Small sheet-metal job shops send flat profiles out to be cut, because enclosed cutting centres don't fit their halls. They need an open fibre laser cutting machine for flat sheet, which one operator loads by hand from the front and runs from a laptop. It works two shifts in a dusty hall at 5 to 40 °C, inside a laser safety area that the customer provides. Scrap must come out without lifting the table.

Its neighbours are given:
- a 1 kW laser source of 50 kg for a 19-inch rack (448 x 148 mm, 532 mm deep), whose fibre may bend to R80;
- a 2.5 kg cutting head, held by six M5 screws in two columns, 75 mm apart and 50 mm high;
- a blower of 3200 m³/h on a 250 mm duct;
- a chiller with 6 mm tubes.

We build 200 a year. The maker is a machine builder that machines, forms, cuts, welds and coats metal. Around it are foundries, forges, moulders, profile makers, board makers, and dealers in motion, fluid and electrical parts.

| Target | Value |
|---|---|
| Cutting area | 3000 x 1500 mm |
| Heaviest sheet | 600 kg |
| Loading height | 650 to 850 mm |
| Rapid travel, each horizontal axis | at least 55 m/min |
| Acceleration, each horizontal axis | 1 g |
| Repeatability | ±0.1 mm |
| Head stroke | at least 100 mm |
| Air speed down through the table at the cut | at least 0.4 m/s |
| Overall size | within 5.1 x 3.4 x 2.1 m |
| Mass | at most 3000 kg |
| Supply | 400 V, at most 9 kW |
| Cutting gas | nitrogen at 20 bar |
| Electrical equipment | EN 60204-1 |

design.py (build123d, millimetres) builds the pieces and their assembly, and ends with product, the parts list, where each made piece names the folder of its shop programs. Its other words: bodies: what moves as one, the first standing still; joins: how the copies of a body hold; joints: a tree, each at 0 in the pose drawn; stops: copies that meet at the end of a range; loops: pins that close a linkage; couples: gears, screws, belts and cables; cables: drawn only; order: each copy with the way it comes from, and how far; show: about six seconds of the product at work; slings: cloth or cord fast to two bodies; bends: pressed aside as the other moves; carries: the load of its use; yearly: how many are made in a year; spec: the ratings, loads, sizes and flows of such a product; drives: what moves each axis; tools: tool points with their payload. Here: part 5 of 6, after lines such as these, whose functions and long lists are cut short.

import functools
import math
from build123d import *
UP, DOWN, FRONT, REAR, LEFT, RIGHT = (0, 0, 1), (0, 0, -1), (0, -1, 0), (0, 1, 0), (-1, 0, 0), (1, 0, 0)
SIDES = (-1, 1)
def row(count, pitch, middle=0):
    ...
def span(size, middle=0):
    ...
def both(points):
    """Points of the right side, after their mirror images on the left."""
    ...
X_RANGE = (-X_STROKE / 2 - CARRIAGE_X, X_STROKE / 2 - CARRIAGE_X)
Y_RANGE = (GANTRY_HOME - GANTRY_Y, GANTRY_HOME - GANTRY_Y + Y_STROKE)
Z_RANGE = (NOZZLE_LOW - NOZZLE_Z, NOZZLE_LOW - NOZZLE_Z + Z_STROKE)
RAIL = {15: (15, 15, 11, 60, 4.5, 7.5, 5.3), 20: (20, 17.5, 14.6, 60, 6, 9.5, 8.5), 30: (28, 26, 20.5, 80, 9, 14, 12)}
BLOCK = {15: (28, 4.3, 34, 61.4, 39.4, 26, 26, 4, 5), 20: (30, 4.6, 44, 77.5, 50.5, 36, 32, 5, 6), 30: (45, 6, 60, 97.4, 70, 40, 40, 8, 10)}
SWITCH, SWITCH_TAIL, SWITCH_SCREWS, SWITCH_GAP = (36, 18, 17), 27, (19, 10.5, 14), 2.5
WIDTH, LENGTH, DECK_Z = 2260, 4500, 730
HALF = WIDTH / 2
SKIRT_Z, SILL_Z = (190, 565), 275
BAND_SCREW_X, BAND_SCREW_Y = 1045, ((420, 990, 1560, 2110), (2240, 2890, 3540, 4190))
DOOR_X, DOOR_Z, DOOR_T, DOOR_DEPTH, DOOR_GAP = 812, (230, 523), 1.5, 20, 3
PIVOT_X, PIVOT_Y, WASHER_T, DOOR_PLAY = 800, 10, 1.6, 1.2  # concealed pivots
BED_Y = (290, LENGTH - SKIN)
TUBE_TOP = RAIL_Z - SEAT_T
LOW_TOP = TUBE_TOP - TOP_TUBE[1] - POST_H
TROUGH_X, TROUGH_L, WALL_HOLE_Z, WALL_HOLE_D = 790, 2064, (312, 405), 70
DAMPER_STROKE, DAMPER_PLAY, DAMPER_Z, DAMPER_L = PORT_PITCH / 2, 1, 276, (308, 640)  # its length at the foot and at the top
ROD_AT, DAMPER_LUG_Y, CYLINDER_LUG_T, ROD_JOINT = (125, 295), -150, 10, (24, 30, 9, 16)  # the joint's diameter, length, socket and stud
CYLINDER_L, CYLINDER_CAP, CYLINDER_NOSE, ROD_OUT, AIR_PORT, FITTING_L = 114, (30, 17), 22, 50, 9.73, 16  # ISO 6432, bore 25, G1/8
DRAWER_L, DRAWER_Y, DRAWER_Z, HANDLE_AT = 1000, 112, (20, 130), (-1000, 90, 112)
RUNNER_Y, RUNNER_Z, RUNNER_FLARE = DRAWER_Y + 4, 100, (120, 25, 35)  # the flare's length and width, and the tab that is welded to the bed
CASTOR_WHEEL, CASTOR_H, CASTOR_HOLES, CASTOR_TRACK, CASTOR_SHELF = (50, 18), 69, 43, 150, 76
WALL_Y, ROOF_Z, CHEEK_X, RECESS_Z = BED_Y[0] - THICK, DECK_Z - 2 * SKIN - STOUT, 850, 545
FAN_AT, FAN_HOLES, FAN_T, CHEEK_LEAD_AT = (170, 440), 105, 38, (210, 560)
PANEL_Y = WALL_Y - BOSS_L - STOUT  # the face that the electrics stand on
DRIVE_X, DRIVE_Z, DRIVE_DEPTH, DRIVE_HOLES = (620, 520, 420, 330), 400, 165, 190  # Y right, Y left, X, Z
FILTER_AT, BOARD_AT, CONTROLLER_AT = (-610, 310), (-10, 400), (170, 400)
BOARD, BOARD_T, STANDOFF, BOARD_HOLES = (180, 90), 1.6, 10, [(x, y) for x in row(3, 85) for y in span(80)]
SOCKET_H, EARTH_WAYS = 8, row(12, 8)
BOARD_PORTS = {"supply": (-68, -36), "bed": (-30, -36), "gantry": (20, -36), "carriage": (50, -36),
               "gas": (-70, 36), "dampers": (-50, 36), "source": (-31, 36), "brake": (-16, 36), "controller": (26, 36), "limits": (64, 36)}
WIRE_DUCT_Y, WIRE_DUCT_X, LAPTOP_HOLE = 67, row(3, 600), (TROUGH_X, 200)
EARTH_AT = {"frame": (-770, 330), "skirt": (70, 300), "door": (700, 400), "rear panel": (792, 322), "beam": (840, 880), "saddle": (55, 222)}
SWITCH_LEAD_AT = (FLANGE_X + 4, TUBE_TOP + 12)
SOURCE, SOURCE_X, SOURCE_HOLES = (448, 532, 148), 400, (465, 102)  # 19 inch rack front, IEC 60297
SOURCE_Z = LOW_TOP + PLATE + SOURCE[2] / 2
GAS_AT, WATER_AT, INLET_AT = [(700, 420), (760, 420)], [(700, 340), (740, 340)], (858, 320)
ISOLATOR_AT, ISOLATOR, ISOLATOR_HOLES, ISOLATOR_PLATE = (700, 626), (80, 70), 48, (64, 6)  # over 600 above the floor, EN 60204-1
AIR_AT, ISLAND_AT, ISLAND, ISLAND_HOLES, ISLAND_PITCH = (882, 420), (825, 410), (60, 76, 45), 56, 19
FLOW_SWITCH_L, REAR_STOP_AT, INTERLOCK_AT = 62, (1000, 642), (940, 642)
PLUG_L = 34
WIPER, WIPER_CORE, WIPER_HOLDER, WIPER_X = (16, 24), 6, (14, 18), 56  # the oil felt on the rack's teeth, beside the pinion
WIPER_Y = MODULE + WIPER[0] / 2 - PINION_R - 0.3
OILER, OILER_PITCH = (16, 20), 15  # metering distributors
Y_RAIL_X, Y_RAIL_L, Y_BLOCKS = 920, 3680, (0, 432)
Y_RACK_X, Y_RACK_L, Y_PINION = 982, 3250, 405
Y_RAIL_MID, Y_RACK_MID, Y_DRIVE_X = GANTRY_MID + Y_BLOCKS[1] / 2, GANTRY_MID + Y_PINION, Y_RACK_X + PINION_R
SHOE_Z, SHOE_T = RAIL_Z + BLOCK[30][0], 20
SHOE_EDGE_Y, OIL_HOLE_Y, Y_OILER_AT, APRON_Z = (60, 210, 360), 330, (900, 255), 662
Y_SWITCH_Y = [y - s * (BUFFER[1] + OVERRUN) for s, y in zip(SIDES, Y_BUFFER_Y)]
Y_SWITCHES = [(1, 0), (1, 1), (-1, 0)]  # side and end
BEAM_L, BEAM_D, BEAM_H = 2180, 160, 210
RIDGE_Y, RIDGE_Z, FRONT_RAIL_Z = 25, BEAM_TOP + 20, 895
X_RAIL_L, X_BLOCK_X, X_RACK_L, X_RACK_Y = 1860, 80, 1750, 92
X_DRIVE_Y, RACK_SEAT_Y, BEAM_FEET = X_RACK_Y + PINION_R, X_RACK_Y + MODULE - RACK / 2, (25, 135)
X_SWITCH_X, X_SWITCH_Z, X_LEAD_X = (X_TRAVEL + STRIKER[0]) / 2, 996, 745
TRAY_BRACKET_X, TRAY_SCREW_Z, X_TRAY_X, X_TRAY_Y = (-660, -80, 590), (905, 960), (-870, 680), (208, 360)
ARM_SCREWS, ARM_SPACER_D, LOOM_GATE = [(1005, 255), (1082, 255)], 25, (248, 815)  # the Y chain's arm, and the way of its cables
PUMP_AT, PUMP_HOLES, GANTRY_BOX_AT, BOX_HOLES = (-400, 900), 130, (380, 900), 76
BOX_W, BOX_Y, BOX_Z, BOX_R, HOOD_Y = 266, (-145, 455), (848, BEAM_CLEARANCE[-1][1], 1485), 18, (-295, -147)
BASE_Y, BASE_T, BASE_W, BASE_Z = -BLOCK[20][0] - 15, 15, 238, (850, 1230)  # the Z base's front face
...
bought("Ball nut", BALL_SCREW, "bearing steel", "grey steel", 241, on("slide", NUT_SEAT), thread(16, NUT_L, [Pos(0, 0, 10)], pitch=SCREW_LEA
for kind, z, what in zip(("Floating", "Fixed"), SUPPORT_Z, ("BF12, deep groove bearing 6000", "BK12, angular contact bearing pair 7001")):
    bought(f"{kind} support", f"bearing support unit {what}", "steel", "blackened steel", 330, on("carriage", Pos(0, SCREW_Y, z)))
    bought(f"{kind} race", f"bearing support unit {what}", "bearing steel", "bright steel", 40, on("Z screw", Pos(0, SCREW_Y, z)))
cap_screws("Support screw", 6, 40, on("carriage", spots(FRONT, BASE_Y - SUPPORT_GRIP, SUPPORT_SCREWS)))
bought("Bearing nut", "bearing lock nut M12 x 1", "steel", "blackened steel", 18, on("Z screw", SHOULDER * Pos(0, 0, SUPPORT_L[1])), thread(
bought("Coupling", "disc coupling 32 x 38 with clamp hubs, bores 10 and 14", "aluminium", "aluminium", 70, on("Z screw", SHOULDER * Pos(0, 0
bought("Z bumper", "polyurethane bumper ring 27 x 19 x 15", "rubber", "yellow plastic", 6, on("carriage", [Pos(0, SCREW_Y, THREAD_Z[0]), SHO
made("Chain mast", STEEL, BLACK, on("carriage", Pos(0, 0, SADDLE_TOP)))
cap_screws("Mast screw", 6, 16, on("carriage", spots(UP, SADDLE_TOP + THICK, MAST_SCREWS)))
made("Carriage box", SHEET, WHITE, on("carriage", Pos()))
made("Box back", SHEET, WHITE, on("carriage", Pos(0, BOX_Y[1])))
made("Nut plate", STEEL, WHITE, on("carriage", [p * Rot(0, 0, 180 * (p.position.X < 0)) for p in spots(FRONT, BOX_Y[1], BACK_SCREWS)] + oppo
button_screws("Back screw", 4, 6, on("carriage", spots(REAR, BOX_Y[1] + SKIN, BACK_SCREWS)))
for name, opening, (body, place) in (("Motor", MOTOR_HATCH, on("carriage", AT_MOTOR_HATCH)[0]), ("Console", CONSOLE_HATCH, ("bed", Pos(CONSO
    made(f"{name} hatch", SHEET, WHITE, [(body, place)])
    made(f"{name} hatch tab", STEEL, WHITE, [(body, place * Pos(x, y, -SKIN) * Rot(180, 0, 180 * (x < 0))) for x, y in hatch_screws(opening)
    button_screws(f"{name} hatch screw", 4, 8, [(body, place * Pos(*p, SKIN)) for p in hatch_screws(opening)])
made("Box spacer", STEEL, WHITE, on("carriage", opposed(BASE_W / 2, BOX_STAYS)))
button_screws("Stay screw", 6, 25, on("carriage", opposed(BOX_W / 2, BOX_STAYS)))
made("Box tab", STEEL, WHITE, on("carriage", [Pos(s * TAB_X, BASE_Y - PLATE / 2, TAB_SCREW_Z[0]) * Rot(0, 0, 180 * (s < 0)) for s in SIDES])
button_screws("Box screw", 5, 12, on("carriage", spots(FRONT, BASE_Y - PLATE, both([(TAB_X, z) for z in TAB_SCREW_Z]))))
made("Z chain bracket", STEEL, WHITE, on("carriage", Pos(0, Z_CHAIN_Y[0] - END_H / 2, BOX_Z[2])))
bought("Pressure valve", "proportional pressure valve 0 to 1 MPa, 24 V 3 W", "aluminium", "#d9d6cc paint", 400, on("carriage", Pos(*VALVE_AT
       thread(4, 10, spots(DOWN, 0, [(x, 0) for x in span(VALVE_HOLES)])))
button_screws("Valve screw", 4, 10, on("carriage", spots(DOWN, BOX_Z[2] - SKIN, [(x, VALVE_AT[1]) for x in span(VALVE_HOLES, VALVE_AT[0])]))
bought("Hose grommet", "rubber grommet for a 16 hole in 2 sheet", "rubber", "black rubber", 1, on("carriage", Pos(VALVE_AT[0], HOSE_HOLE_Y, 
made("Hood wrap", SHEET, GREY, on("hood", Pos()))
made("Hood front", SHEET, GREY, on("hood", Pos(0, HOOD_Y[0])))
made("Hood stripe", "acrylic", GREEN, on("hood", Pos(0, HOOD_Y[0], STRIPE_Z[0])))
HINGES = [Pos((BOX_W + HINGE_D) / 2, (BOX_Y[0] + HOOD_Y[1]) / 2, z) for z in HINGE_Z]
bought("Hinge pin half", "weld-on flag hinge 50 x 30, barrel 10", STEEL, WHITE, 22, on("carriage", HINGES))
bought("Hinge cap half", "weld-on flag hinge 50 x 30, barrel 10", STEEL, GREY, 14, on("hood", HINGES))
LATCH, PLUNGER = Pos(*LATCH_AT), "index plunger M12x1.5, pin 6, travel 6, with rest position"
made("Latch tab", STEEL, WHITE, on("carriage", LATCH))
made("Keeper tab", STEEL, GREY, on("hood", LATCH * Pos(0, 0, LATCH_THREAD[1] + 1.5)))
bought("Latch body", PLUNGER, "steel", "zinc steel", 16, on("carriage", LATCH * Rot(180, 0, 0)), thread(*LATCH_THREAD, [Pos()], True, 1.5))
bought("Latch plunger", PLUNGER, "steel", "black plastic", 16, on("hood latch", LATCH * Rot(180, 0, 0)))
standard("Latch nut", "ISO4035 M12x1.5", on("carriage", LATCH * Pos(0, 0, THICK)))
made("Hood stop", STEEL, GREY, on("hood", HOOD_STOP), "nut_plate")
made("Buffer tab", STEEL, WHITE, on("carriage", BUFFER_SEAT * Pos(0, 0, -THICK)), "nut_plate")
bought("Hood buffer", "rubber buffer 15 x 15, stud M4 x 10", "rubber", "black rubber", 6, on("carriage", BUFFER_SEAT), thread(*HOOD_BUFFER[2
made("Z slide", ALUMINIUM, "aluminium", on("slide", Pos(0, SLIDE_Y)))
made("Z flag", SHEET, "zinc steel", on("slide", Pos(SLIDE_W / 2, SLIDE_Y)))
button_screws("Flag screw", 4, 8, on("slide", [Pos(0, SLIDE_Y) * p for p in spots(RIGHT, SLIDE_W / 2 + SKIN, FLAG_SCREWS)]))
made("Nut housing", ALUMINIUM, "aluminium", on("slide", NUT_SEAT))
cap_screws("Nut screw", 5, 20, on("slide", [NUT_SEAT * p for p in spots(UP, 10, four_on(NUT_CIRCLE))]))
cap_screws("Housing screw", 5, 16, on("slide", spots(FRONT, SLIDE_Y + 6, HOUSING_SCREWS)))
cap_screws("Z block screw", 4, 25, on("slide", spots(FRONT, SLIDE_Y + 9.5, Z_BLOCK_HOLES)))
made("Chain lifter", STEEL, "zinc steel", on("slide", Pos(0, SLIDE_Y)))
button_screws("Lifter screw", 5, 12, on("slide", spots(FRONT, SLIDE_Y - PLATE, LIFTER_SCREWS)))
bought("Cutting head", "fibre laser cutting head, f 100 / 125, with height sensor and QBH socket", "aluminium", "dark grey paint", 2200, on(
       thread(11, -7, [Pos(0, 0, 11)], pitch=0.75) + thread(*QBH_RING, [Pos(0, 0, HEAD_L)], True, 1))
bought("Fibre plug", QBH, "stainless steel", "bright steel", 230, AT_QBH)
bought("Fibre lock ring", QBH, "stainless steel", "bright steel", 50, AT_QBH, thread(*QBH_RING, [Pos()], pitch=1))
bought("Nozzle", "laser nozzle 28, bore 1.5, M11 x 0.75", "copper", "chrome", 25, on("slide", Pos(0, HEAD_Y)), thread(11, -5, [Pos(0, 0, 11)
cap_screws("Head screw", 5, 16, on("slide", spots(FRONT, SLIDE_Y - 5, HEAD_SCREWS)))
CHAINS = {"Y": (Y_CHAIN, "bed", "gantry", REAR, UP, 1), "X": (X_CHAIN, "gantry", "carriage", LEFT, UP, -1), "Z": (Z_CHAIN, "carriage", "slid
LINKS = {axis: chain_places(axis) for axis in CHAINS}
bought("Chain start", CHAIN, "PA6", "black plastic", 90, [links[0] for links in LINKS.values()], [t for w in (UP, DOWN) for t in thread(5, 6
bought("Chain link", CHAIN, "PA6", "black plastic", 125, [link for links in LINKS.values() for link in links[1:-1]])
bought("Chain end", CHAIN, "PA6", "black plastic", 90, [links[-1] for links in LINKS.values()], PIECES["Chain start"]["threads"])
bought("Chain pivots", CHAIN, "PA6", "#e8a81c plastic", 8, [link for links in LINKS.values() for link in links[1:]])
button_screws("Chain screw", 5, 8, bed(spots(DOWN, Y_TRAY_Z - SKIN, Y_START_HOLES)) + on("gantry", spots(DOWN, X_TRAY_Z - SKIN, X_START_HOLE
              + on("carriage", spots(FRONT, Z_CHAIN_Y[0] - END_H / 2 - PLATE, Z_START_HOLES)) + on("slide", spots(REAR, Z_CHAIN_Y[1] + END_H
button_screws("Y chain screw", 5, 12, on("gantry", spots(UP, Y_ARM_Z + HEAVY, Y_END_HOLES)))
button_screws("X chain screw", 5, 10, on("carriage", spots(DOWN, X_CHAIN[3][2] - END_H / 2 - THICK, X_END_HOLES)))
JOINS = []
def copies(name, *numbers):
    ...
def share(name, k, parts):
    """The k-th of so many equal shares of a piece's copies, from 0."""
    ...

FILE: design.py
def riding(name, body):
    return [copy for copy, (carrier, _) in zip(copies(name), PLACES[name]) if carrier == body]


def named(what):
    return copies(what) if isinstance(what, str) else what


def join(kind, what, *others):
    """Joins each copy to its partner among each of the others: one to one, or many to one."""
    first = named(what)
    for other in map(named, others):
        count = max(len(first), len(other))
        JOINS.extend([first[k * len(first) // count], other[k * len(other) // count], kind] for k in range(count))


def put(what, way=UP, travel=300, **joins):
    for kind, others in joins.items():
        join(kind, what, *others)
    return [{"put": named(what), "from": list(way), "travel": travel}]


def along_axes(what, travel=60, sense=1, **joins):
    """Screws, nuts and pins come in along their own axes."""
    ways = {}
    for copy in named(what):
        name, _, number = copy.rpartition("-")
        ways.setdefault(tuple(xyz(PLACES[name][int(number) - 1][1].z_axis.direction * sense)), []).append(copy)
    for kind, others in joins.items():
        join(kind, what, *others)
    return [step for way, some in ways.items() for step in put(some, way, travel)]


def group(name, way, travel, *steps):
    return [{"group": name, "steps": [s for step in steps for s in step]}, {"put": [f"@{name}"], "from": list(way), "travel": travel}]


def rail_screws(axis, size, shift):
    """The blocks are pushed along their rails for the screws that they cover."""
    blocks = [place.position for _, place in PLACES[f"{axis} block"]]
    covered = [copy for copy, (_, place) in zip(copies(f"{axis} rail screw"), PLACES[f"{axis} rail screw"])
               if min((place.position - p).length for p in blocks) < (BLOCK[size][3] + RAIL[size][5]) / 2 + 1]
    return along_axes([copy for copy in copies(f"{axis} rail screw") if copy not in covered]) + [
        {**step, "aside": dict.fromkeys(copies(f"{axis} block"), shift)} for step in along_axes(covered)]


def by_path(what, *moves):
    return [{"put": named(what), "path": [list(move) for move in moves]}]


def one_by_one(what):
    return [[copy] for copy in named(what)]


def earth(*numbers):
    return along_axes(copies("Earth lug", *numbers), 30) + along_axes(copies("Earth screw", *numbers), 30)


def limit_switches(body):
    return along_axes(riding("Limit switch", body), 300) + along_axes(riding("Switch screw", body))


def each_hand(kind):
    return [f"{hand} {kind}-1" for hand in HANDS.values()]


def zone_damper(k):
    part = lambda name: share(name, k, 3)
    steps = [*put(part("Damper")), *put(part("Damper lug"), RIGHT, weld=[part("Damper")])]
    return [*put(part("Cylinder nut"), DOWN, 100), *put(part("Damper cylinder") + part("Damper rod"), FRONT, 60), *along_axes(part("Air fitting")), *put(part("Rod joint"), REAR, 60),
            {"group": f"damper {k + 1}", "steps": steps}, {"put": [f"@damper {k + 1}"], "path": [[0, DAMPER_STROKE / 2, 0], [0, 0, 600]]}, *along_axes(part("Rod nut"))]


def scrap_drawer(k):
    part = lambda name: share(name, k, 3)
    return group(f"drawer {k + 1}", LEFT, WIDTH, put(part("Scrap drawer")), put(part("Drawer end"), weld=[part("Scrap drawer")]), put(part("Castor shelf"), weld=[part("Drawer end")]),
                 put(part("Drawer handle"), LEFT, weld=[part("Drawer end")[:1]]), put(part("Castor bracket") + part("Castor wheel"), DOWN, 100), along_axes(part("Castor screw"), 100))


TOP_TUBES, LOWER_TUBES, UPPER_TUBES = each_hand("top tube"), copies("Lower cross tube") + copies("Lower rear tube"), copies("Upper cross tube") + copies("Upper rear tube")
HOPPER_ENDS = [copy for pair in zip(copies("Slotted hopper end"), copies("Hopper end")) for copy in pair]

# The bed is MIG welded, stress relieved, milled on the portal mill and painted as one
WELD_BED = [
    put("Bottom tube"),
    put(LOWER_TUBES, weld=one_by_one("Bottom tube")),
    put("Foot plate", DOWN, 100, weld=["Bottom tube"]),
    put("Bed post", weld=["Bottom tube"]),
    put("Console stub", weld=[["Bottom tube-2"]]),
    put("Stub cap", RIGHT, weld=["Console stub"]),
    put("Tray arm", RIGHT, weld=[copies("Bed post", 11, 12, 13)]),
    put(["Cable trough-1"], weld=[LOWER_TUBES[:3]]),
    put(["Cable trough-2"], weld=[LOWER_TUBES[2:]]),
    put("Source shelf", weld=[LOWER_TUBES[3:]]),
    put("Fume duct", weld=[LOWER_TUBES]),
    put(TOP_TUBES, weld=["Bed post"]),
    put(UPPER_TUBES, weld=[*one_by_one(TOP_TUBES), "Fume duct"]),
    put("Cylinder lug", RIGHT, weld=["Fume duct"]),
    put(HOPPER_ENDS, UP, 600, weld=[copies("Upper cross tube", 1, 2, 2, 3, 3, 4)]),
    put("Hopper patch", DOWN, 200, weld=[HOPPER_ENDS]),
    put("Hopper side", UP, 600, weld=[TOP_TUBES * 3, "Slotted hopper end", "Hopper end"]),
    put("Drawer runner", DOWN, 100, weld=[HOPPER_ENDS, *one_by_one("Bottom tube")]),
    put("Drawer stop", DOWN, 100, weld=["Drawer runner"]), put("Drawer lintel", DOWN, 100, weld=["Drawer runner"]),
    put(each_hand("front rail seat"), weld=[TOP_TUBES]), put(each_hand("rear rail seat"), weld=[TOP_TUBES]),
    put("Buffer post", weld=[TOP_TUBES]),
    put("Table tube", weld=one_by_one(UPPER_TUBES)),
    put("Deck bearer", weld=one_by_one("Table tube")),
    put("Slat comb", weld=one_by_one("Upper cross tube")),
    put("Rear baffle", weld=["Table tube"]),
    put("Cabinet wall", FRONT, weld=[TOP_TUBES, "Bottom tube", "Table tube", "Fume duct"]),
    put(copies("Black boss")[:6] + ["Black earth boss-1"] + copies("Bellows bar"), FRONT, weld=["Cabinet wall"]),
    put("Cabinet floor", FRONT, 400, weld=["Cabinet wall"]),
    put("Cabinet cheek", FRONT, 400, weld=["Cabinet wall", "Cabinet floor"]),
    put("Cabinet roof", weld=["Cabinet wall", "Cabinet cheek"]),
    put("Front plinth", FRONT, 400, weld=["Cabinet floor"]),
    put("Front recess", FRONT, 400, weld=["Cabinet roof", "Cabinet cheek"]),
    group("feet", DOWN, 100, put("Levelling foot"), put("Foot sole", DOWN, 30, glue=["Levelling foot"]), put("Foot nut", UP, 100)),  # the soles come vulcanised on
    *[zone_damper(k) for k in range(3)],
    put("Burn shield", rests=[copies("Upper cross tube", 2, 3)]),
    put("Slat", rests=one_by_one("Slat comb")),
    put("Edge strip"), put("Rear deck"), along_axes("Table screw"),
    *[group(f"sheet stop {k + 1}", UP, 100, put(foot), put(share("Sheet stop", k, 2), weld=[foot])) for k, foot in enumerate(one_by_one("Stop foot"))], along_axes("Sheet stop screw"),
]


def rack_drive(k):
    axis, n = ("Y", k + 1) if k < 2 else ("X", 1)
    part = lambda name: share(name, k, 3)
    join("clamp", part("Reducer input"), copies(f"{axis} rotor", n))
    return [*put(part("Jack block")), *along_axes(part("Jack block screw")),
            *group(f"rack drive {k + 1}", UP, 400, put(part("Motor plate")), put(part("Reducer housing") + part("Reducer output") + part("Reducer input")),
                   along_axes(part("Reducer screw")), put(part("Pinion key"), xyz(PLACES["Pinion key"][k][1].x_axis.direction), 150),
                   put(part("Pinion"), DOWN, 100), along_axes(part("Pinion screw"))),
            *along_axes(part("Jack screw")), *along_axes(part("Jack nut")), *along_axes(part("Slot washer")), *along_axes(part("Motor plate screw")),
            *put(copies(f"{axis} motor", n) + copies(f"{axis} rotor", n)), *along_axes(part("Motor screw"), 200), *along_axes(part("Hub screw"), 120)]


def beam_seat(k):
    part = lambda name: share(name, k, 2)
    return group(f"beam seat {k + 1}", DOWN, 200, put(part("Seat base")), put(part("Seat web"), weld=[part("Seat base")]),
                 put(part("Seat rib"), weld=[part("Seat base"), part("Seat web")]), put(part("Seat top"), weld=[part("Seat rib"), part("Seat web")]),
                 put(part("Beam dowel"), press=[part("Seat top")]))


def oiling(k):
    return (put(share("Wiper holder", k, 3) + share("Wiper felt", k, 3), DOWN, 60) + put((copies("Y oiler") + copies("X oiler"))[k:k + 1])
            + along_axes(share("Oiler screw", k, 3)))


def end_cover(k):
    wrap, side, arch_copy, spacers = [each_hand("cover wrap")[k]], [each_hand("cover side")[k]], share("Cover arch", k, 2), copies("Black boss", 7 + 2 * k, 8 + 2 * k)
    return group(f"end cover {k + 1}", UP, 600, put(wrap), put(side, (LEFT, RIGHT)[k], weld=[wrap]),
                 group(f"arch {k + 1}", FRONT, 400, put(arch_copy), put(spacers, REAR, weld=[arch_copy])), along_axes(share("Arch screw", k, 2)))


def chain(k, axis):
    bodies = [body for body, _ in LINKS[axis][1:]]
    links = [copy for name in ("Chain link", "Chain pivots") for copy, (body, _) in zip(copies(name), PLACES[name]) if body in bodies]
    return [{"put": [f"Chain start-{k + 1}", *links, f"Chain end-{k + 1}"], "in_place": "threaded"}, *along_axes(share("Chain screw", k, 4), 30),
            *(by_path(share("Chain screw", 3, 4), (0, 15, 0), (80, 0, 0), (0, -200, 0)) if axis == "Z" else along_axes(f"{axis} chain screw", 30))]


def cuff_screws(name):
    """They go in sideways between a bellows' end frame and its first pleat."""
    return [step for copy, (_, place), way in zip(copies(name), PLACES[name], (FRONT, UP) * 2)
            for step in by_path([copy], xyz(place.z_axis.direction * (SCREWS[name][1] + 0.3)), xyz(Vector(way) * 60))]


def cladding(k):
    s, end = SIDES[k // 2], ("front", "rear")[k % 2]
    inset, panel, band = (f"{HANDS[s]} {end} {kind}" for kind in ("inset", "panel", "band"))
    out, inward = (s, 0, 0), (-s, 0, 0)
    return [*group(f"cladding {k + 1}", out, 300, put(panel), put(copies(f"{end.title()} panel edge", k // 2 + 1), inward, weld=[panel]),
                   put(share("Panel boss", k, 4), inward, weld=[panel]), put(inset, inward), along_axes(share("Panel screw", k, 4))), *put(band, out)]


# Every screw of rails, racks, gantry, carriage and slide is set with medium threadlocker, and so is the screw of the lock's tongue
BUILD_GANTRY = [
    *[put(share("Y rail", k, 2) + share("Y block", k, 2)) for k in range(2)],
    rail_screws("Y", 30, [0, 160, 0]),
    put("Y rack"), along_axes("Y rack screw"), along_axes("Y buffer"),
    limit_switches("bed"),
    *[group(f"shoe {k + 1}", UP, 300, put([plate]), put(share("Y dog", k, 2), DOWN), along_axes(share("Dog screw", k, 2)), oiling(k),
            put("Seat dowel", press=[[plate]]) if k else [], put([each_hand("inner cover")[k]], (RIGHT, LEFT)[k]), along_axes(share("Inner cover screw", k, 2)))
      for k, plate in enumerate(each_hand("shoe"))],
    along_axes("Y block screw", 100),
    rack_drive(0), rack_drive(1),
    group("beam", UP, 500, put("Beam"), beam_seat(0), beam_seat(1), along_axes("Beam screw", 200),
          *[put(share("X rail", k, 2) + share("X block", k, 2), way) for k, way in enumerate((UP, FRONT))], rail_screws("X", 20, [-300, 0, 0]),
          put("X rack"), along_axes("X rack screw"), put("X stop"), along_axes("X stop screw"), along_axes("X buffer", 30),
          limit_switches("gantry"),
          put(["Beam end plate-1"], LEFT), put(["Beam end plate-2"], RIGHT), along_axes("End plate screw"),
          put(["Oil pump-1", "Sensor box-1"], REAR), along_axes("Unit screw", 120), earth(6),
          group("X tray", REAR, 300, put("X chain tray"), put("Tray bracket", DOWN, weld=["X chain tray"])), along_axes("Bracket screw")),
    by_path(copies("Seat washer")[::2], (0, 0, 10), (0, -300, 0)), along_axes(copies("Seat washer")[1::2], 450), along_axes("Seat screw", 450),
]

BUILD_CARRIAGE = [
    group("saddle", UP, 300, put("Saddle"), put("Gusset"), along_axes(share("Gusset screw", 0, 2)), put("Pinion guard", DOWN), along_axes("Guard screw"),
          put("X dog", DOWN), along_axes("X dog screw"), oiling(2)),
    along_axes("Saddle block screw"),
    rack_drive(2),
    put("Chain mast"), along_axes("Mast screw"), put(["Sensor box-2"], REAR), along_axes("Mast unit screw"), earth(7),
    group("Z base", FRONT, 300, put("Z base"), put("X striker", REAR), along_axes("Striker screw")),
    along_axes(copies("Base block screw") + copies("Base screw") + share("Gusset screw", 1, 2)),
    *[put(share("Z rail", k, 2) + share("Z block", k, 2), FRONT) for k in range(2)],
    rail_screws("Z", 15, [0, 0, 55]),
    group("Z screw", FRONT, 300, put(["Ball screw-1", "Ball nut-1"]), put("Nut housing", DOWN), along_axes("Nut screw"),
          put(["Z bumper-1"], DOWN, glue=["Floating support"]), put(["Z bumper-2"], glue=["Fixed support"]),
          put(["Floating support-1", "Floating race-1"], DOWN), put(["Fixed support-1", "Fixed race-1"]), put("Bearing nut"), put("Coupling", clamp=["Ball screw", "Z rotor"])),
    along_axes("Support screw"),
    put("Z motor mount"), along_axes("Mount screw"), put(["Z motor-1", "Z rotor-1"]), along_axes("Z motor screw", 200),
    along_axes("Motor plug", 20),
    group("Z slide", FRONT, 300, put("Z slide"), put("Z flag", RIGHT), along_axes("Flag screw")), along_axes(copies("Z block screw") + copies("Housing screw")),
    group("carriage box", UP, 700, put("Carriage box"), put("Box tab", DOWN, weld=["Carriage box"]), put("Latch tab", FRONT, weld=["Carriage box"]),
          put(share("Nut plate", 0, 2), REAR, weld=["Carriage box"]), along_axes(share("Nut plate", 1, 2), weld=["Carriage box"]),
          along_axes("Box spacer", sense=-1, weld=["Carriage box"]), put("Z chain bracket", weld=["Carriage box"]), put("Hinge pin half", RIGHT, weld=["Carriage box"]),
          along_axes("Motor hatch tab", weld=["Carriage box"]), along_axes("Buffer tab", weld=["Carriage box"]),
          put(["Latch body-1", "Latch plunger-1"], DOWN, 60), along_axes("Latch nut"), along_axes("Hood buffer"),
          put("Pressure valve"), along_axes("Valve screw"), along_axes("Hose grommet", snap=["Carriage box"])),
    along_axes("Box screw"), along_axes("Stay screw"),
    limit_switches("carriage"),
    put("Chain lifter", FRONT), along_axes("Lifter screw"),
    group("head", FRONT, 300, put("Cutting head"), put("Nozzle", DOWN, 30)), along_axes("Head screw", 120),
]

DIN_DEVICES = [f"{name}-1" for name in DIN_UNITS]
WIRE_CABINET = [
    along_axes(["Wall grommet-1", "Mains grommet-1"], snap=["Cabinet wall"]),
    along_axes("Lead grommet", snap=[2 * copies("Cabinet wall") + copies("Cabinet floor") + copies("Cabinet cheek")]),
    along_axes("Cabinet fan"), along_axes("Inlet filter"), along_axes("Fan screw"), along_axes("Outlet filter"), along_axes("Filter screw"), earth(1),
    group("electrical panel", FRONT, 400, put("Back plate"), put(copies("DIN rail") + ["Mains filter-1", "Motion controller-1"], FRONT), along_axes("Case screw", 100),
          put(DIN_DEVICES[:7], FRONT, snap=[["DIN rail-1"]]), put(DIN_DEVICES[7:], FRONT, snap=[["DIN rail-2"]]),
          put(copies("Axis drive") + ["Z drive-1"], FRONT), along_axes("Drive screw", 200), along_axes("Standoff"), put("Terminal board", FRONT), along_axes("Board screw")),
    along_axes("Back plate screw"), put("Wire duct", FRONT), along_axes("Duct screw"),
    group("front skirt", FRONT, 500, put("Front skirt"), put("Skirt ledge", weld=["Front skirt"]), put("Door rail", REAR, 400, weld=["Front skirt"]),
          put(each_hand("door post"), REAR, 400, weld=["Front skirt", *one_by_one("Door rail")]), put("Door frame", REAR, 400, weld=["Door rail", each_hand("door post")]),
          put(copies("Skirt tab") + copies("Skirt sill"), REAR, weld=["Front skirt"]), put(["Earth boss-1"], RIGHT, 60, weld=["Left door post"]),
          earth(2), put("Door gasket", FRONT, glue=["Door frame"]), put("Door washer", FRONT),
          group("left door", FRONT, 300, put("Left door"), put(["Earth boss-2"], REAR, weld=["Left door"]), earth(3)),
          group("right door", FRONT, 300, put("Right door"), put(["Earth boss-3"], REAR, weld=["Right door"]), earth(4),
                put(["Lock body-1", "Lock handle-1"], FRONT), along_axes(["Barrel nut-1"])),
          along_axes("Door pin", 20, -1, press=["Door rail"]), put("Lock tongue", REAR), along_axes("Tongue screw")),
    along_axes("Skirt screw"),
    put("Green strip", FRONT, glue=["Front recess"]),  # foam tape
    group("front band", FRONT, 500, put("Front band"), put("Band plate", weld=["Front band"]), put("Band ledge", DOWN, weld=["Front band"])),
]

CLAD = [
    group("rear panel", REAR, 300, put("Rear panel"), put("Duct spigot", REAR, weld=["Rear panel"]), put("Source bar", FRONT, weld=["Rear panel"]),
          put(["Black earth boss-2"], FRONT, weld=["Rear panel"]), earth(5),
          put([*copies("Gas valve"), "Water union-1", "Flow switch-1", "Air union-1", "Interlock socket-1", "Valve island-1", "Isolator box-1"], FRONT), along_axes("Island screw"),
          put(["Isolator plate-1", "Isolator knob-1"], REAR), along_axes("Isolator screw"), along_axes(copies("Stop button", 2, 3)), along_axes(copies("Barrel nut", 3, 4)),
          along_axes("Bulkhead nut"), along_axes("Mains gland"), along_axes("Gland nut")),
    along_axes("Rear screw"), put("Laser source", REAR, 700), along_axes("Source screw"),
    put(["Pleated bellows left-1", "Pleated bellows right-1"], UP, 800), cuff_screws("Beam bellows screw"), cuff_screws("Box bellows screw"),
    *[cladding(k) for k in range(4)], along_axes("Band screw", 20), along_axes("Sill screw"), along_axes("Loom grommet", snap=["Right rear inset"]),
    put("Arm spacer", UP, 60), put("Y chain arm", RIGHT), along_axes("Arm screw"),
    end_cover(0), end_cover(1),
    put("Pleated bellows front", UP, 600),
    put("Pleated bellows rear", UP, 600), along_axes("Y bellows screw", 100), along_axes("Bellows nut"),
    put("Y chain tray"), along_axes("Tray screw"),
    *[chain(k, axis) for k, axis in enumerate(CHAINS)],
    by_path(["Fibre plug-1", "Fibre lock ring-1"], (0, 0, 42), (0, -200, 0)),
    put("Box back", REAR), along_axes("Back screw"), along_axes("Motor hatch"), along_axes("Motor hatch screw"),
    [{"group": "hood", "steps": [*put("Hood wrap"), *put(["Keeper tab-1", "Hood stop-1"], REAR, weld=["Hood wrap"]), *put("Hood front", FRONT, weld=["Hood wrap"]),
                                 *put("Hinge cap half", RIGHT, weld=["Hood wrap"]), *put("Hood stripe", FRONT, glue=["Hood front"])]},
     {"put": ["@hood"], "path": [[0, 0, 20], [0, -400, 0]]}],
    put("Loading deck"), put("Ball unit"), along_axes("Ball unit screw"),
    group("console", RIGHT, 400, put("Console post"), put("Console spur", LEFT, weld=["Console post"]), put("Console flange", LEFT, weld=["Console spur"]),
          put("Console arm", FRONT, weld=["Console post"]), put("Desk leg", weld=["Console arm"]), put("Desk strap", weld=one_by_one("Desk leg")),
          along_axes("Round plug", press=["Desk leg"]), along_axes("Square plug", press=[["Console arm-1", "Console post-1"]]), put("Desk", UP, 100), along_axes("Desk screw")),
    along_axes("Console screw", 150),
    group("console housing", UP, 200, put("Console head"), put("Console sleeve", DOWN, weld=["Console head"]), put("Console back", weld=["Console head"]),
          along_axes("Console hatch tab", 30, weld=["Console back"]), put("Left console cheek", LEFT, weld=["Console back"]), put("Right console cheek", RIGHT, weld=["Console back"]),
          put("Console front", FRONT, weld=[each_hand("console cheek")]), along_axes("Blind grommet", snap=["Left console cheek"]),
          along_axes("Height controller"), along_axes("Screen screw", 150),
          along_axes(["Stop button-1", "Reset button-1"]), by_path(["Barrel nut-2"], (-STOP_BEHIND, 0, 0), (0, 200, 0)), by_path("Reset nut", (STOP_BEHIND, 0, 0), (0, 200, 40)),
          along_axes("Console hatch"), along_axes("Console hatch screw")),
    by_path("Sleeve screw", (0, -10, 0), (-200, 0, 0)),
    put("Laptop pad", rests=["Desk"]), put(["Laptop base-1", "Laptop lid-1"]),
    *[scrap_drawer(k) for k in range(3)],
]
join("rests", "Laptop base", "Laptop pad")
join("press", "Floating race", "Ball screw")
ORDER = [step for steps in WELD_BED + BUILD_GANTRY + BUILD_CARRIAGE + WIRE_CABINET + CLAD for step in steps]


# Cables and hoses

def lead(body, corners, r):
    """(body, point, direction) along straight runs between corners in the body's frame, bent to r where the runs allow it."""
    corners = [(FRAMES.get(body, Pos()) * Pos(*c)).position for c in corners]
    runs = [b - a for a, b in zip(corners, corners[1:])]
    ways = [run.normalized() for run in runs]
    needs = [0, *(math.tan(math.radians(a.get_angle(b)) / 2) for a, b in zip(ways, ways[1:])), 0]
    points = [(body, corners[0], ways[0])]
    for k in range(1, len(runs)):
        reach = needs[k] * min(r, *(0.96 * runs[i].length / (needs[i] + needs[i + 1] + 1e-9) for i in (k - 1, k)))
        if reach > 0.5:
            points += [(body, corners[k] - ways[k - 1] * reach, ways[k - 1]), (body, corners[k] + ways[k] * reach, ways[k])]
    return points + [(body, corners[-1], ways[-1])]


def through_chain(axis):
    return [(body, (p * Pos(LINK_PITCH / 2, 0)).position, p.x_axis.direction) for body, p in LINKS[axis]]


# The loom's middle line from the bed to the Z slide, stretch by stretch; the fibre lies on it, so no bend is under R90
LOOM = [
    lead("bed", [(960, CABLE_SLOT_Y, Y_CHAIN[2][2]), (Y_CHAIN_X, CABLE_SLOT_Y, Y_CHAIN[2][2]), (Y_CHAIN_X, 2470, Y_CHAIN[2][2])], 90) + through_chain("Y")
    + lead("gantry", [(Y_CHAIN_X, 392, Y_CHAIN[3][2]), (Y_CHAIN_X, 358, Y_CHAIN[3][2]), (Y_CHAIN_X, *LOOM_GATE), (1085, *LOOM_GATE)], 90),
    lead("gantry", [(1080, *LOOM_GATE), (1030, *LOOM_GATE), (800, X_CHAIN_Y, X_CHAIN[2][2]), (700, X_CHAIN_Y, X_CHAIN[2][2])], 150),
    lead("gantry", [(680, X_CHAIN_Y, X_CHAIN[2][2]), (70, X_CHAIN_Y, X_CHAIN[2][2])], 150) + through_chain("X")
    + lead("carriage", [(-22, X_CHAIN_Y, X_CHAIN[3][2]), (-18, X_CHAIN_Y, X_CHAIN[3][2])], 60)[1:],
    lead("carriage", [(-14, X_CHAIN_Y, X_CHAIN[3][2]), (28, X_CHAIN_Y, X_CHAIN[3][2]), (108, 210, 1372), (52, Z_CHAIN_Y[0], 1432), (0, Z_CHAIN_Y[0], 1488), (0, Z_CHAIN_Y[0], 1525)], 90),
    through_chain("Z") + lead("slide", [(0, Z_CHAIN_Y[1], 540), (0, Z_CHAIN_Y[1], 530)], 60)[1:],
]

def lane(layer, slot):
    """One cable's place in the loom, carried along it without twist: the fibre, six hoses and leads round it, and twelve screened cables round these."""
    r, angle = (0, 8.6, 16.5)[layer], math.radians((0, 60 * slot, 30 * slot + 15)[layer])
    stretches, offset, last = [], Vector(0, r * math.cos(angle), r * math.sin(angle)), Vector(RIGHT)
    for stretch in LOOM:
        stretches.append([])
        for body, point, way in stretch:
            offset, last = offset - (last + way) * (offset.dot(way) / (1 + last.dot(way))), way
            stretches[-1].append((body, point + offset, way))
    return stretches


def local(point):
    return tuple(point[1] - FRAMES.get(point[0], Pos()).position)


CABLES = []


def cable(name, d, finish, points):
    CABLES.append({"name": name, "d": d, "finish": finish, "through": [[body, xyz(point), xyz(way)] for body, point, way in points]})


def wire(name, d, finish, body, corners):
    cable(name, d, finish, lead(body, corners, 5 * d))


def in_loom(name, d, finish, place, feed, stretches, tail, r=None):
    """A cable that joins the loom after the corners that feed gives for its first point, and leaves it by those that tail gives for its last."""
    run = [p for k in stretches for p in lane(*place)[k]]
    first, last = local(run[0]), local(run[-1])
    cable(name, d, finish, lead(run[0][0], [*feed(*first), first], r or 5 * d)[:-1] + run + lead(run[-1][0], [last, *tail(*last)], r or 5 * d)[1:])


TROUGH_Z, DUCT_RUN_Z = LOW_TOP + 24, SKIRT_Z[0] + 20
ORANGE, LIME, SLATE, JET, EARTH = "#e8701a plastic", "#2f8f46 plastic", "grey plastic", "black rubber", "#9bc420 plastic"


def drive_port(k, column, level):
    return DRIVE_X[k] + column * (20 if k < 3 else 12.5), PANEL_Y - DRIVE_DEPTH, DRIVE_Z + level


def board_port(name, shift=0):
    return BOARD_AT[0] + BOARD_PORTS[name][0] + shift, PANEL_Y - STANDOFF - BOARD_T - SOCKET_H, BOARD_AT[1] + BOARD_PORTS[name][1]


def din_port(name, level, shift=0):
    return DIN_UNITS[name][0] + shift, PANEL_Y - 55, DIN_UNITS[name][1] + 33 * level


def controller_port(column, level):
    return CONTROLLER_AT[0] + 30 * column, PANEL_Y - 50, CONTROLLER_AT[1] + level


def earth_port(k):
    return din_port("Earth terminals", -1, EARTH_WAYS[k])


def to_lug(k):
    body, place = EARTHS[k]
    return [local((body, (place * Pos(x, 0, z)).position)) for x, z in ((44, 34), (44, 3.2), (24, 3.2))]


def to_duct(port, shift=0):
    return [port, (port[0], WIRE_DUCT_Y + shift, port[2]), (port[0], WIRE_DUCT_Y + shift, DUCT_RUN_Z)]


def out_of_cabinet(port, u, v):
    """From a terminal through the wiring duct and the cabinet's wall into the trough."""
    x, z = TROUGH_X + u, WALL_HOLE_Z[0] + v
    return [*to_duct(port, u / 2), *to_duct((x, 420, z), u / 2)[::-1], (x, 600, TROUGH_Z + max(v, -18))]


def beside_loom(port, slot):
    """The same, through one of the twelve places round the loom."""
    return out_of_cabinet(port, 26 * math.cos(slot * math.pi / 6), 26 * math.sin(slot * math.pi / 6))


def along_top_tube(side, y, u, v, port):
    """From a place under a Y bellows, outside the pinion's way, through the cabinet's wall and cheek to a terminal."""
    (x, z), (hole_y, hole_z), run = SWITCH_LEAD_AT, CHEEK_LEAD_AT, BAND_SCREW_X + 16 + 2 * u
    corners = [(run, y, z - 4), (run, 440, z - 4), (x + u, 350, z + v), (x + u, hole_y + u, z + v), (x + u, hole_y + u, hole_z + v), (740 + 2 * u, hole_y + u, hole_z + v),
               *to_duct((740 + 2 * u, 120, 480))]
    return [(side * x, y, z) for x, y, z in corners] + to_duct(port)[::-1]


def from_cabinet(port):
    def feed(_, y, z):
        u, v = y - CABLE_SLOT_Y, z - Y_CHAIN[2][2]
        return [*out_of_cabinet(port, u, v), (TROUGH_X + u, 2050, TROUGH_Z + v), (TROUGH_X + u, y, z)]
    return feed


def from_rear(*corners):
    def feed(_, y, z):
        x, level = TROUGH_X + y - CABLE_SLOT_Y, TROUGH_Z + z - Y_CHAIN[2][2]
        return [*corners, (x, 3640, corners[-1][2]), (x, 3300, level), (x, 2600, level), (x, y, z)]
    return feed

def plug_end(k):
    body, place = PLACES["Motor plug"][k]
    return local((body, (place * Pos(0, 0, PLUG_L)).position))


def to_motor(k):
    """From the loom to motor plug k: Y left, Y right, X and Z, power and encoder in turn."""
    px, py, pz = plug_end(k)

    def tail(_, y, z):
        side, floor, x = X_TRAY_Y[0] + 12 + 12 * (k % 2), X_TRAY_Z + 6, 84 + 10 * (k - 4)
        return [[(620, y, z), (450, side, floor), (-888, side, floor), (-925, side, pz), (px, side, pz)], [(px, y, z), (px, y, pz)],
                [(x, y, z), (x, py - 42, pz), (px, py - 42, pz)], [(x, y, z), (x, py, pz)]][k // 2] + [(px, py, pz)]
    return tail


def to_head(x, y, z, wide):
    return lambda u, v, _: [(u, v, 500), (wide, HEAD_Y + y - 15, 430), (x, HEAD_Y + y, 330), (x, HEAD_Y + y, z)]


def box_socket(body, k):
    (x, z), y = (GANTRY_BOX_AT, BEAM_D) if body == "gantry" else (CARRIAGE_BOX_AT, SADDLE_REAR)
    x += row(4, 15)[k]
    return [(x, y + 70, z), (x, y + 24, z)]


def down_the_post(start, u, v):
    return [start, (CONSOLE_X + u, CONSOLE_Y + v, start[2] - 8), (CONSOLE_X + u, CONSOLE_Y + v, STUB_Z + 1)]


def oil_line(body, *corners):
    wire("oil line", 4, "clear", body, corners)


for k, (name, drive, stretches) in enumerate((("Y left", 1, 2), ("Y right", 0, 1), ("X", 2, 3), ("Z", 3, 3))):
    in_loom(f"{name} motor cable", 8.5, ORANGE, (2, 3 * k + 1), from_cabinet(drive_port(drive, -1, -35)), range(stretches), to_motor(2 * k))
    in_loom(f"{name} encoder cable", 6, LIME, (2, 3 * k + 2), from_cabinet(drive_port(drive, 1, -35)), range(stretches), to_motor(2 * k + 1))
SOURCE_FACE, VALVE_Z = LENGTH - SOURCE[1], BOX_Z[2] + 20
in_loom("delivery fibre", 7, "yellow plastic", (0, 0), from_rear((SOURCE_X - 100, SOURCE_FACE, SOURCE_Z), (SOURCE_X - 100, 3640, SOURCE_Z)), range(5),
        lambda x, y, _: [(x, y, 505), (0, HEAD_Y, 460), (0, HEAD_Y, HEAD_L + FIBRE_PLUG)], 150)
# The water passes the head, then the QBH plug, and leaves by the flow switch
QBH_IN, QBH_OUT = (HEAD_L + z for z in QBH_WATER)
for slot, (x, z), length, tail in zip((2, 4), WATER_AT, (18, FLOW_SWITCH_L), (
        to_head(-21, 24, 270, -45), lambda u, v, _: [(u, v, 500), (0, HEAD_Y - 65, 450), (0, HEAD_Y - 65, QBH_OUT), (0, HEAD_Y - 25, QBH_OUT)])):
    in_loom("water hose", 6, "blue plastic", (1, slot), from_rear((x, BED_Y[1] - length, z), (x, 4000, z)), range(5), tail)
wire("water hose", 6, "blue plastic", "slide", [(0, HEAD_Y + 25, QBH_IN), (0, HEAD_Y + 52, QBH_IN), (21, HEAD_Y + 40, 320), (21, HEAD_Y + 24, 295), (21, HEAD_Y + 24, 270)])
REED = (WATER_AT[1][0], BED_Y[1] - 42, WATER_AT[1][1] + 17)
wire("flow switch lead", 4, JET, "bed", [REED, (REED[0], 4380, REED[2]), (660, 4200, REED[2]), (660, 3900, REED[2]), (600, 3900, REED[2]), (600, SOURCE_FACE, REED[2])])
OXYGEN, NITROGEN = ([(x, BED_Y[1] - 60, z), (x, 4300, z), (x, 4000, 330)] for x, z in GAS_AT)
in_loom("nitrogen hose", 10, JET, (1, 0), from_rear(*NITROGEN), range(5), to_head(-42, -9, 80, -50))
in_loom("oxygen hose", 6, "white plastic", (1, 1), from_rear(*OXYGEN), range(3), lambda _, y, z: [
    (50, y, z), (50, HOSE_HOLE_Y, 1410), (VALVE_AT[0], HOSE_HOLE_Y, 1430), (VALVE_AT[0], HOSE_HOLE_Y, VALVE_Z + 2), (VALVE_AT[0], VALVE_AT[1] + 39, VALVE_Z)], 21)
in_loom("oxygen hose to the head", 6, "white plastic", (1, 1), lambda x, y, _: [
    (VALVE_AT[0], VALVE_AT[1] - 39, VALVE_Z), (VALVE_AT[0], 192, VALVE_Z), (VALVE_AT[0], 192, 1455), (x, y, 1455)], [4], to_head(-42, 9, 80, -50))
in_loom("height sensor cable", 5, JET, (1, 3), lambda _, y, z: [
    *down_the_post(xyz(SCREEN_PLANE * Pos(-6, -40)), -6, 5), (TROUGH_X + 25, CONSOLE_Y + 5, STUB_Z), (TROUGH_X + 25, 800, TROUGH_Z), (TROUGH_X + 25, 2050, TROUGH_Z), (TROUGH_X + 25, y, z)],
    range(5), to_head(46, 0, 104, 55))
in_loom("gantry signal cable", 6, SLATE, (2, 0), from_cabinet(board_port("gantry")), [0], lambda _, y, z: [(1030, y, z), (900, BEAM_D + 70, 900), *box_socket("gantry", 3)])
in_loom("carriage signal cable", 6, SLATE, (2, 6), from_cabinet(board_port("carriage")), range(3), lambda _, y, z: [(55, y, z), (55, SADDLE_REAR + 70, 1220), *box_socket("carriage", 3)])
in_loom("gantry earth wire", 5, EARTH, (2, 3), from_cabinet(earth_port(6)), [0], lambda _, y, z: [(1030, y, z), (EARTH_AT["beam"][0] + 44, y, EARTH_AT["beam"][1]), *to_lug(5)[1:]])
in_loom("carriage earth wire", 5, EARTH, (2, 9), from_cabinet(earth_port(7)), range(3), lambda _, y, z: [(EARTH_AT["saddle"][0], y, z), *to_lug(6)])
# Oil goes from the pump to three distributors, and from these to each X and Y block and each rack; the Z blocks and the ball nut are greased
PUMP_TOP, OUTLET_H, OIL_Z = PUMP_AT[1] + 25, OILER[1] + 10, (SHOE_Z - 11, SADDLE_Z - 8)
in_loom("X oil line", 4, "clear", (1, 5), lambda _, y, z: [(PUMP_AT[0], 240, PUMP_TOP), (PUMP_AT[0], 240, 955), (740, 240, 955), (740, y, z)], [2], lambda _, y, z: [
    (98, y, z), (98, y, 1150), (98, X_OILER_AT[1], 1150), *[(x, X_OILER_AT[1], SADDLE_TOP + OILER[1] / 2) for x in (98, 3.5 * OILER_PITCH)]])
X_OUTLETS = [[(x, X_OILER_AT[1], SADDLE_TOP + OUTLET_H + z) for z in (0, 22)] for x in row(5, OILER_PITCH)]
oil_line("carriage", *X_OUTLETS[2], (0, 38, X_OUTLETS[2][1][2]), (0, 38, OIL_Z[1]), (WIPER_X, 60, OIL_Z[1]), (WIPER_X, X_DRIVE_Y + WIPER_Y - WIPER_HOLDER[0] / 2, OIL_Z[1]))
for k, s in enumerate(SIDES):
    end, behind_base = s * (X_BLOCK_X - BLOCK[20][3] / 2), BASE_Y + BASE_T + 5
    oil_line("carriage", *X_OUTLETS[2 + 2 * s], (10 * s, RIDGE_Y, X_OUTLETS[0][1][2]), (10 * s, RIDGE_Y, OIL_Z[1]), (end, RIDGE_Y, OIL_Z[1]))
    oil_line("carriage", *X_OUTLETS[2 + s], (4 * s, 20, X_OUTLETS[0][1][2]), (4 * s, 20, OIL_Z[1]),
             *[(x * s, behind_base, z) for x, z in ((4, OIL_Z[1]), (48, 1035), (48, 945), (14, 925), (14, FRONT_RAIL_Z))], (end, behind_base, FRONT_RAIL_Z))
    x, (bar, middle), rail = PUMP_AT[0] + 25 * s, Y_OILER_AT, s * Y_RAIL_X
    oil_line("gantry", (x, 240, PUMP_TOP), (x, 240, 948), (s * 955, 290, 948), (s * 955, 290, 800), (s * bar, 185, 780),
             *[(s * bar, y, SHOE_TOP + OILER[1] / 2) for y in (185, middle - 2.5 * OILER_PITCH)])
    for y, (u, v), goal in zip(row(3, OILER_PITCH, middle), ((0, -2), (5 * s, 0), (0, 3)), (
            [(rail, Y_BLOCKS[0] + BLOCK[30][3] / 2)], [(s * (Y_DRIVE_X + WIPER_Y - d), Y_PINION - WIPER_X) for d in (30, 8)], [(rail, Y_BLOCKS[1] - BLOCK[30][3] / 2)])):
        top = SHOE_TOP + OUTLET_H + 24 + (middle + OILER_PITCH - y) / 3
        oil_line("gantry", (s * bar, y, SHOE_TOP + OUTLET_H), (s * bar, y, top), *[(rail + u, OIL_HOLE_Y + v, z) for z in (top, OIL_Z[0])], *[(*p, OIL_Z[0]) for p in goal])
    socket = box_socket("gantry", k + 1)
    cable("X switch lead", 3, JET, lead("gantry", [(s * (X_SWITCH_X - SWITCH_TAIL), -9, X_SWITCH_Z), (s * X_LEAD_X, -9, X_SWITCH_Z), (s * X_LEAD_X, 185, X_SWITCH_Z),
                                                   (s * X_LEAD_X, 185, 970), (*socket[0][:2], 970), *socket], 12))
    z, socket, x = Z_SWITCH_Z[k] + SWITCH_TAIL, box_socket("carriage", k + 1), Z_SWITCH_X + 12 - 4 * k
    wire("Z switch lead", 3, JET, "carriage", [(Z_SWITCH_X, BASE_Y - 9, z), (Z_SWITCH_X, BASE_Y - 9, z + 15), (x, BASE_Y - 9, z + 40), (x, BASE_Y - 9, 1275 + 5 * k),
                                               (x, socket[0][1], 1275 + 5 * k), (*socket[0][:2], 1275), *socket])
for k, (side, end) in enumerate(Y_SWITCHES):
    s = SIDES[end]
    ys = [Y_SWITCH_Y[end] - s * (SWITCH_TAIL + d) for d in (0, 25)]
    wire("Y switch lead", 3, JET, "bed", [*[(side * Y_DRIVE_X, y, TUBE_TOP + 9) for y in ys], *along_top_tube(side, ys[1], 2 * s, -2, board_port("bed", 5 * k - 5))])
wire("oil pump lead", 4, JET, "gantry", [(PUMP_AT[0] + 55, BEAM_D + 70, PUMP_AT[1]), *box_socket("gantry", 0)])
wire("pressure valve lead", 5, "light grey plastic", "carriage", [(*VALVE_AT, BOX_Z[2] + VALVE[1] + 14), (*VALVE_AT, 1640), (VALVE_AT[0], 172, 1600), (VALVE_AT[0], 172, 1430),
                                                                  (-105, 215, 1400), (-105, 215, 1220), (-105, SADDLE_REAR + 70, 1220), *box_socket("carriage", 0)])
for s, (x, z) in zip(SIDES, both([REAR_STOP_AT])):
    wire("stop button cable", 5, SLATE, "bed", [(x, LENGTH - STOP_BEHIND, z), (x, 4400, z), *along_top_tube(s, 4300, 0, 2.5, din_port("Safety relay", -1, 3 * s - 16))])
# The door contacts join the circuit at the right rear stop button
wire("door contact lead", 4, SLATE, "bed", [*[(INTERLOCK_AT[0], y, INTERLOCK_AT[1]) for y in (BED_Y[1] - 18, 4420)],
                                            *[(REAR_STOP_AT[0] - 6, y, REAR_STOP_AT[1]) for y in (4420, LENGTH - STOP_BEHIND)]])
for name, d, start, (u, v), slot, port in (("height controller cable", 6, xyz(SCREEN_PLANE * Pos(4, -40)), (4, 0), 1, drive_port(3, 1, 50)),
                                           ("24 V to the height controller", 4, xyz(SCREEN_PLANE * Pos(-8, -46)), (-7, -3), -3, din_port("Power supply", 1, 20)),
                                           ("height controller bus", 5, xyz(SCREEN_PLANE * Pos(-1, -48)), (-1, -6), -1, controller_port(-1, 35)),
                                           ("stop button cable", 5, (CONSOLE_X + WEDGE_W / 2 - STOP_BEHIND, *STOP_AT), (8, -6), -2, din_port("Safety relay", -1, -7)),
                                           ("reset button cable", 4, (CONSOLE_X - WEDGE_W / 2 + RESET_BEHIND, *RESET_AT), (2, 7), 2, din_port("Safety relay", -1, 14))):
    wire(name, d, SLATE, "bed", [*down_the_post(start, u, v), (TROUGH_X + 25, CONSOLE_Y + v, STUB_Z), *beside_loom(port, slot)[-2::-1]])
for name, d, finish, shift, port in (("Ethernet lead", 6, "#2a6fd6 plastic", -2, controller_port(1, -35)), ("laptop supply lead", 3.5, JET, 3, din_port("Laptop supply", -1))):
    x, y = LAPTOP_HOLE[0], LAPTOP_HOLE[1] + shift
    wire(name, d, finish, "bed", [(LAPTOP_AT[0] - LAPTOP[0] / 2, 158 + 4 * shift, DESK_Z + LAPTOP_PAD + 9), (1275, 152 + shift, DESK_Z + LAPTOP_PAD + 9), (1195, 162 + shift, 730), (1165, y, 400),
                                  (1165, y, 112), (x, y, 112), *to_duct((x, y, 275)), *to_duct(port)[::-1]])
ISOLATOR_BACK, MAINS_OUT, MAINS_IN = BED_Y[1] - ISOLATOR[1], *((x, ISOLATOR_AT[1] - 18) for x in span(36, ISOLATOR_AT[0]))
wire("mains cable", 16, JET, "bed", [(x, y, z) for (x, z), y in ((INLET_AT, LENGTH + 30), (INLET_AT, 4320), (MAINS_IN, 4320), (MAINS_IN, ISOLATOR_BACK))])
for name, d, (u, v), x, unit, far in (
        ("switched mains cable", 16, (10, 8), 828, "Main breaker", [(828, 3950, TROUGH_Z), *[(MAINS_OUT[0], y, MAINS_OUT[1]) for y in (4300, ISOLATOR_BACK)]]),
        ("laser supply cable", 11, (-12, -8), 750, "Laser breaker", [(750, 3600, TROUGH_Z), (750, 3800, SOURCE_Z), (560, 3800, SOURCE_Z), (560, SOURCE_FACE, SOURCE_Z)])):
    top, z = (DIN_UNITS[unit][0], PANEL_Y - 30), WALL_HOLE_Z[1] + v
    wire(name, d, JET, "bed", [(*top, DIN_UNITS[unit][1] + 42), (*top, 610 + v), (TROUGH_X + u, 170, 610 + v), (TROUGH_X + u, 170, z), (TROUGH_X + u, 420, z), (x, 700, TROUGH_Z), *far])
for name, port, x, k in (("laser enable cable", board_port("source"), 480, 0), ("laser command cable", controller_port(-1, 52), 440, 1), ("laser interlock cable", din_port("Safety relay", -1, 7), 400, -1)):
    wire(name, 6, SLATE, "bed", [*beside_loom(port, 6 - k), (765, 3600, TROUGH_Z + 6 * k), (765, 3760 + 6 * k, SOURCE_Z), (x, 3760 + 6 * k, SOURCE_Z), (x, SOURCE_FACE, SOURCE_Z)])
for s, (x, z) in zip(SIDES, GAS_AT):
    wire("gas valve lead", 4, JET, "bed", [*beside_loom(board_port("gas", 5 * s), 6 - 2 * s), (766, 4100, TROUGH_Z + 12 * s), (x, 4350, z - 36), (x, BED_Y[1] - 44, z - 36)])
AIR_WAYS = [[(ISLAND_AT[0] + x, y, ISLAND_AT[1] + z) for y in (BED_Y[1] - ISLAND[2], 4380)] for x, z in ISLAND_PORTS]
wire("air hose", 6, "blue plastic", "bed", [*AIR_WAYS[6], *[(AIR_AT[0], y, AIR_AT[1]) for y in (4380, BED_Y[1] - 18)]])
for k, (_, place) in enumerate(PLACES["Air fitting"]):  # they are tied to the trough's side
    (x, y, z), run = xyz(place * Pos(0, 0, FITTING_L)), TROUGH_X - 55 - 6 * k
    wire("air hose", 6, "blue plastic", "bed", [*AIR_WAYS[k], (run, 4200, z + 20), (run, 4100, z), (run, y, z), (x, y, z)])
wire("air valve lead", 5, JET, "bed", [*beside_loom(board_port("dampers"), 3), (TROUGH_X, 4100, TROUGH_Z + 26), *[(ISLAND_AT[0], y, ISLAND_AT[1] + 28) for y in (4380, BED_Y[1] - ISLAND[2] + 8)]])
FILTER_IN, FILTER_OUT = ((FILTER_AT[0], PANEL_Y - 70, FILTER_AT[1] + dz) for dz in (50, -50))
for name, d, a, b in (
        ("drive branch", 9, din_port("Main breaker", -1), din_port("Drive breaker", -1)), ("laser branch", 7, din_port("Main breaker", -1, 20), din_port("Laser breaker", -1)),
        ("control branch", 7, din_port("Main breaker", -1, -20), din_port("Control breaker", -1)),
        ("drive supply", 9, din_port("Drive breaker", 1), FILTER_IN), ("drive supply", 9, FILTER_OUT, din_port("Contactor", 1)), ("drive supply", 9, din_port("Contactor", -1), din_port("Drive terminals", 1)),
        *[("drive supply", 9, din_port("Drive terminals", -1, 16 * k - 24), drive_port(k, -1, 20)) for k in range(3)],
        ("Z drive supply", 6, din_port("Drive terminals", -1, 24), din_port("Z breaker", 1)), ("Z drive supply", 6, din_port("Z breaker", -1), drive_port(3, -1, 20)),
        ("24 V to the drives", 5, din_port("Power supply", 1), drive_port(3, -1, 45)), *[("24 V to the drives", 5, drive_port(k + 1, -1, 57), drive_port(k, -1, 45)) for k in range(3)],
        ("control supply", 6, din_port("Control breaker", 1, 8), din_port("Power supply", -1, -30)), ("24 V to the board", 5, din_port("Power supply", 1, 40), board_port("supply")),
        ("24 V to the relay", 5, din_port("Power supply", 1, 30), din_port("Safety relay", 1, -8)), ("24 V to the converter", 5, din_port("Power supply", 1, 10), din_port("Laptop supply", 1)),
        ("contactor coil", 4, din_port("Safety relay", 1, -3), din_port("Contactor", 1, 14)), ("contactor feedback", 4, din_port("Safety relay", 1, -15), din_port("Contactor", -1, 14)),
        ("quick stop", 4, din_port("Safety relay", 1, 15), controller_port(-1, 18)),
        ("brake output", 4, board_port("brake"), din_port("Safety relay", 1, 3)), ("brake output", 4, din_port("Safety relay", -1), drive_port(3, -1, -55)),
        ("safe torque off", 4, din_port("Safety relay", 1, 8), drive_port(3, 1, 35)), *[("safe torque off", 4, drive_port(k + 1, 1, 59), drive_port(k, 1, 35)) for k in range(3)],
        ("controller cable", 8, board_port("controller"), controller_port(-1, -48)), ("controller cable", 7, board_port("limits"), controller_port(-1, -22)),
        *[("drive bus", 5, controller_port(1, 15 + 12 * k), drive_port(k, 1, 20)) for k in range(4)],
        ("mains earth wire", 5, din_port("Main breaker", 1, -25), din_port("Earth terminals", 1, -28)), *[("drive earth wire", 5, earth_port(8 + k), drive_port(k, -1, -12)) for k in range(4)]):
    front = min(a[1], b[1]) - 42
    wire(name, d, EARTH if "earth" in name else JET if d > 5 else SLATE, "bed",
         to_duct(a) + to_duct(b)[::-1] if abs(a[0] - b[0]) > 250 else [a, (a[0], front, a[2]), (b[0], front, b[2]), b])
FAN_FEED, FAN_TAGS = din_port("Control breaker", 1, -8), (FAN_T / 2 - CHEEK_X, FAN_AT[0] - 30)
wire("fan lead", 5, JET, "bed", [FAN_FEED, (FAN_FEED[0], FAN_TAGS[1], FAN_FEED[2]), (*FAN_TAGS, FAN_AT[1] + 95), (*FAN_TAGS, FAN_AT[1] + 60)])
for k, name in enumerate(("bed earth wire", "skirt earth wire")):
    x, y, z = earth_port(k)
    wire(name, 5, EARTH, "bed", [(x, y, z), (x, 165, z), (to_lug(k)[0][0] + 50 * k, to_lug(k)[0][1] - 50 * (1 - k), to_lug(k)[0][2]), *to_lug(k)[1:]])
for k, s in zip((2, 3), SIDES):  # it hangs along the door's pivot line, and only twists
    leaf, tip, x = EARTHS[k][0], to_lug(k)[-1], s * (PIVOT_X - 12)
    cable("door earth wire", 4, EARTH, lead("bed", [*to_duct(earth_port(k)), (x, WIRE_DUCT_Y, DUCT_RUN_Z), (x, WIRE_DUCT_Y, 270)], 20)
          + lead(leaf, [(x, tip[1] + 12, tip[2] - 40), (x, *tip[1:]), tip], 20))
LUG = to_lug(4)
wire("rear panel earth wire", 4, EARTH, "bed", [(MAINS_OUT[0], ISOLATOR_BACK, ISOLATOR_AT[1] + 18), (MAINS_OUT[0], 4385, ISOLATOR_AT[1] + 18), (LUG[0][0] + 30, 4385, LUG[0][2]), *LUG])



BODIES = {"bed": []}
for name, places in PLACES.items():
    for copy, (body, _) in zip(copies(name), places):
        BODIES.setdefault(body, []).append(copy)


def joint(name, kind, carrier, body, place, axis, limits=None, **more):
    return {"name": name, "type": kind, "on": carrier, "moves": body, "at": xyz(place), "axis": xyz(axis), **({"range": list(limits)} if limits else {}), **more}


JOINTS = [
    joint("Y", "slide", "bed", "gantry", GANTRY * Pos(Y_RAIL_X, 0, SHOE_Z), REAR, Y_RANGE),
    joint("X", "slide", "gantry", "carriage", CARRIAGE * Pos(0, RIDGE_Y, SADDLE_Z), RIGHT, X_RANGE),
    joint("Z", "slide", "carriage", "slide", SLIDE * NUT_SEAT, UP, Z_RANGE),
    joint("Z screw", "hinge", "carriage", "Z screw", CARRIAGE * SHOULDER, UP),
    joint("hood", "hinge", "carriage", "hood", CARRIAGE * HINGES[0], UP, (0, 132), holds_by="hand", lifts_off=True, after={"hood latch": LATCH_TRAVEL}),
    joint("hood latch", "slide", "carriage", "hood latch", CARRIAGE * LATCH, DOWN, (0, LATCH_TRAVEL), holds_by=["Latch body-1", "Latch plunger-1"]),
    joint("left door", "hinge", "bed", "left door", (*PIVOTS[0], DOOR_Z[0]), DOWN, (0, 100), holds_by="hand", after={"lock": 90, "right door": 100}),
    joint("right door", "hinge", "bed", "right door", (*PIVOTS[1], DOOR_Z[0]), UP, (0, 100), holds_by="hand", after={"lock": 90}),
    joint("lock", "hinge", "right door", "lock", LOCK, FRONT, (0, 90), holds_by=["Lock body-1", "Lock handle-1"]),
    joint("main switch", "hinge", "bed", "main switch", AT_MAIN_SWITCH[0], REAR, (0, 90), holds_by=["Isolator plate-1", "Isolator knob-1"]),
    *[joint(body, "slide", "bed", body, place, REAR, (0, DAMPER_STROKE)) for body, place in on_rods(DAMPER_LUG_Y)],
    *[joint(body, "slide", "bed", body, place * Pos(0, 0, RUNNER_Z), LEFT, (0, HALF + DRAWER_L / 2 + CASTOR_SHELF), comes_out=True) for body, place in DRAWERS.items()],
    *[joint(wheel, "hinge", body, wheel, place * Pos(0, 0, CASTOR_WHEEL[0] / 2 - CASTOR_H), REAR) for (body, _), (wheel, place) in zip(CASTORS, PLACES["Castor wheel"])],
]
COUPLES = [{"follows": "Z screw", "drive": "Z", "ratio": -360 / SCREW_LEAD, "between": ["Ball screw-1", "Ball nut-1"], "unit": True}]
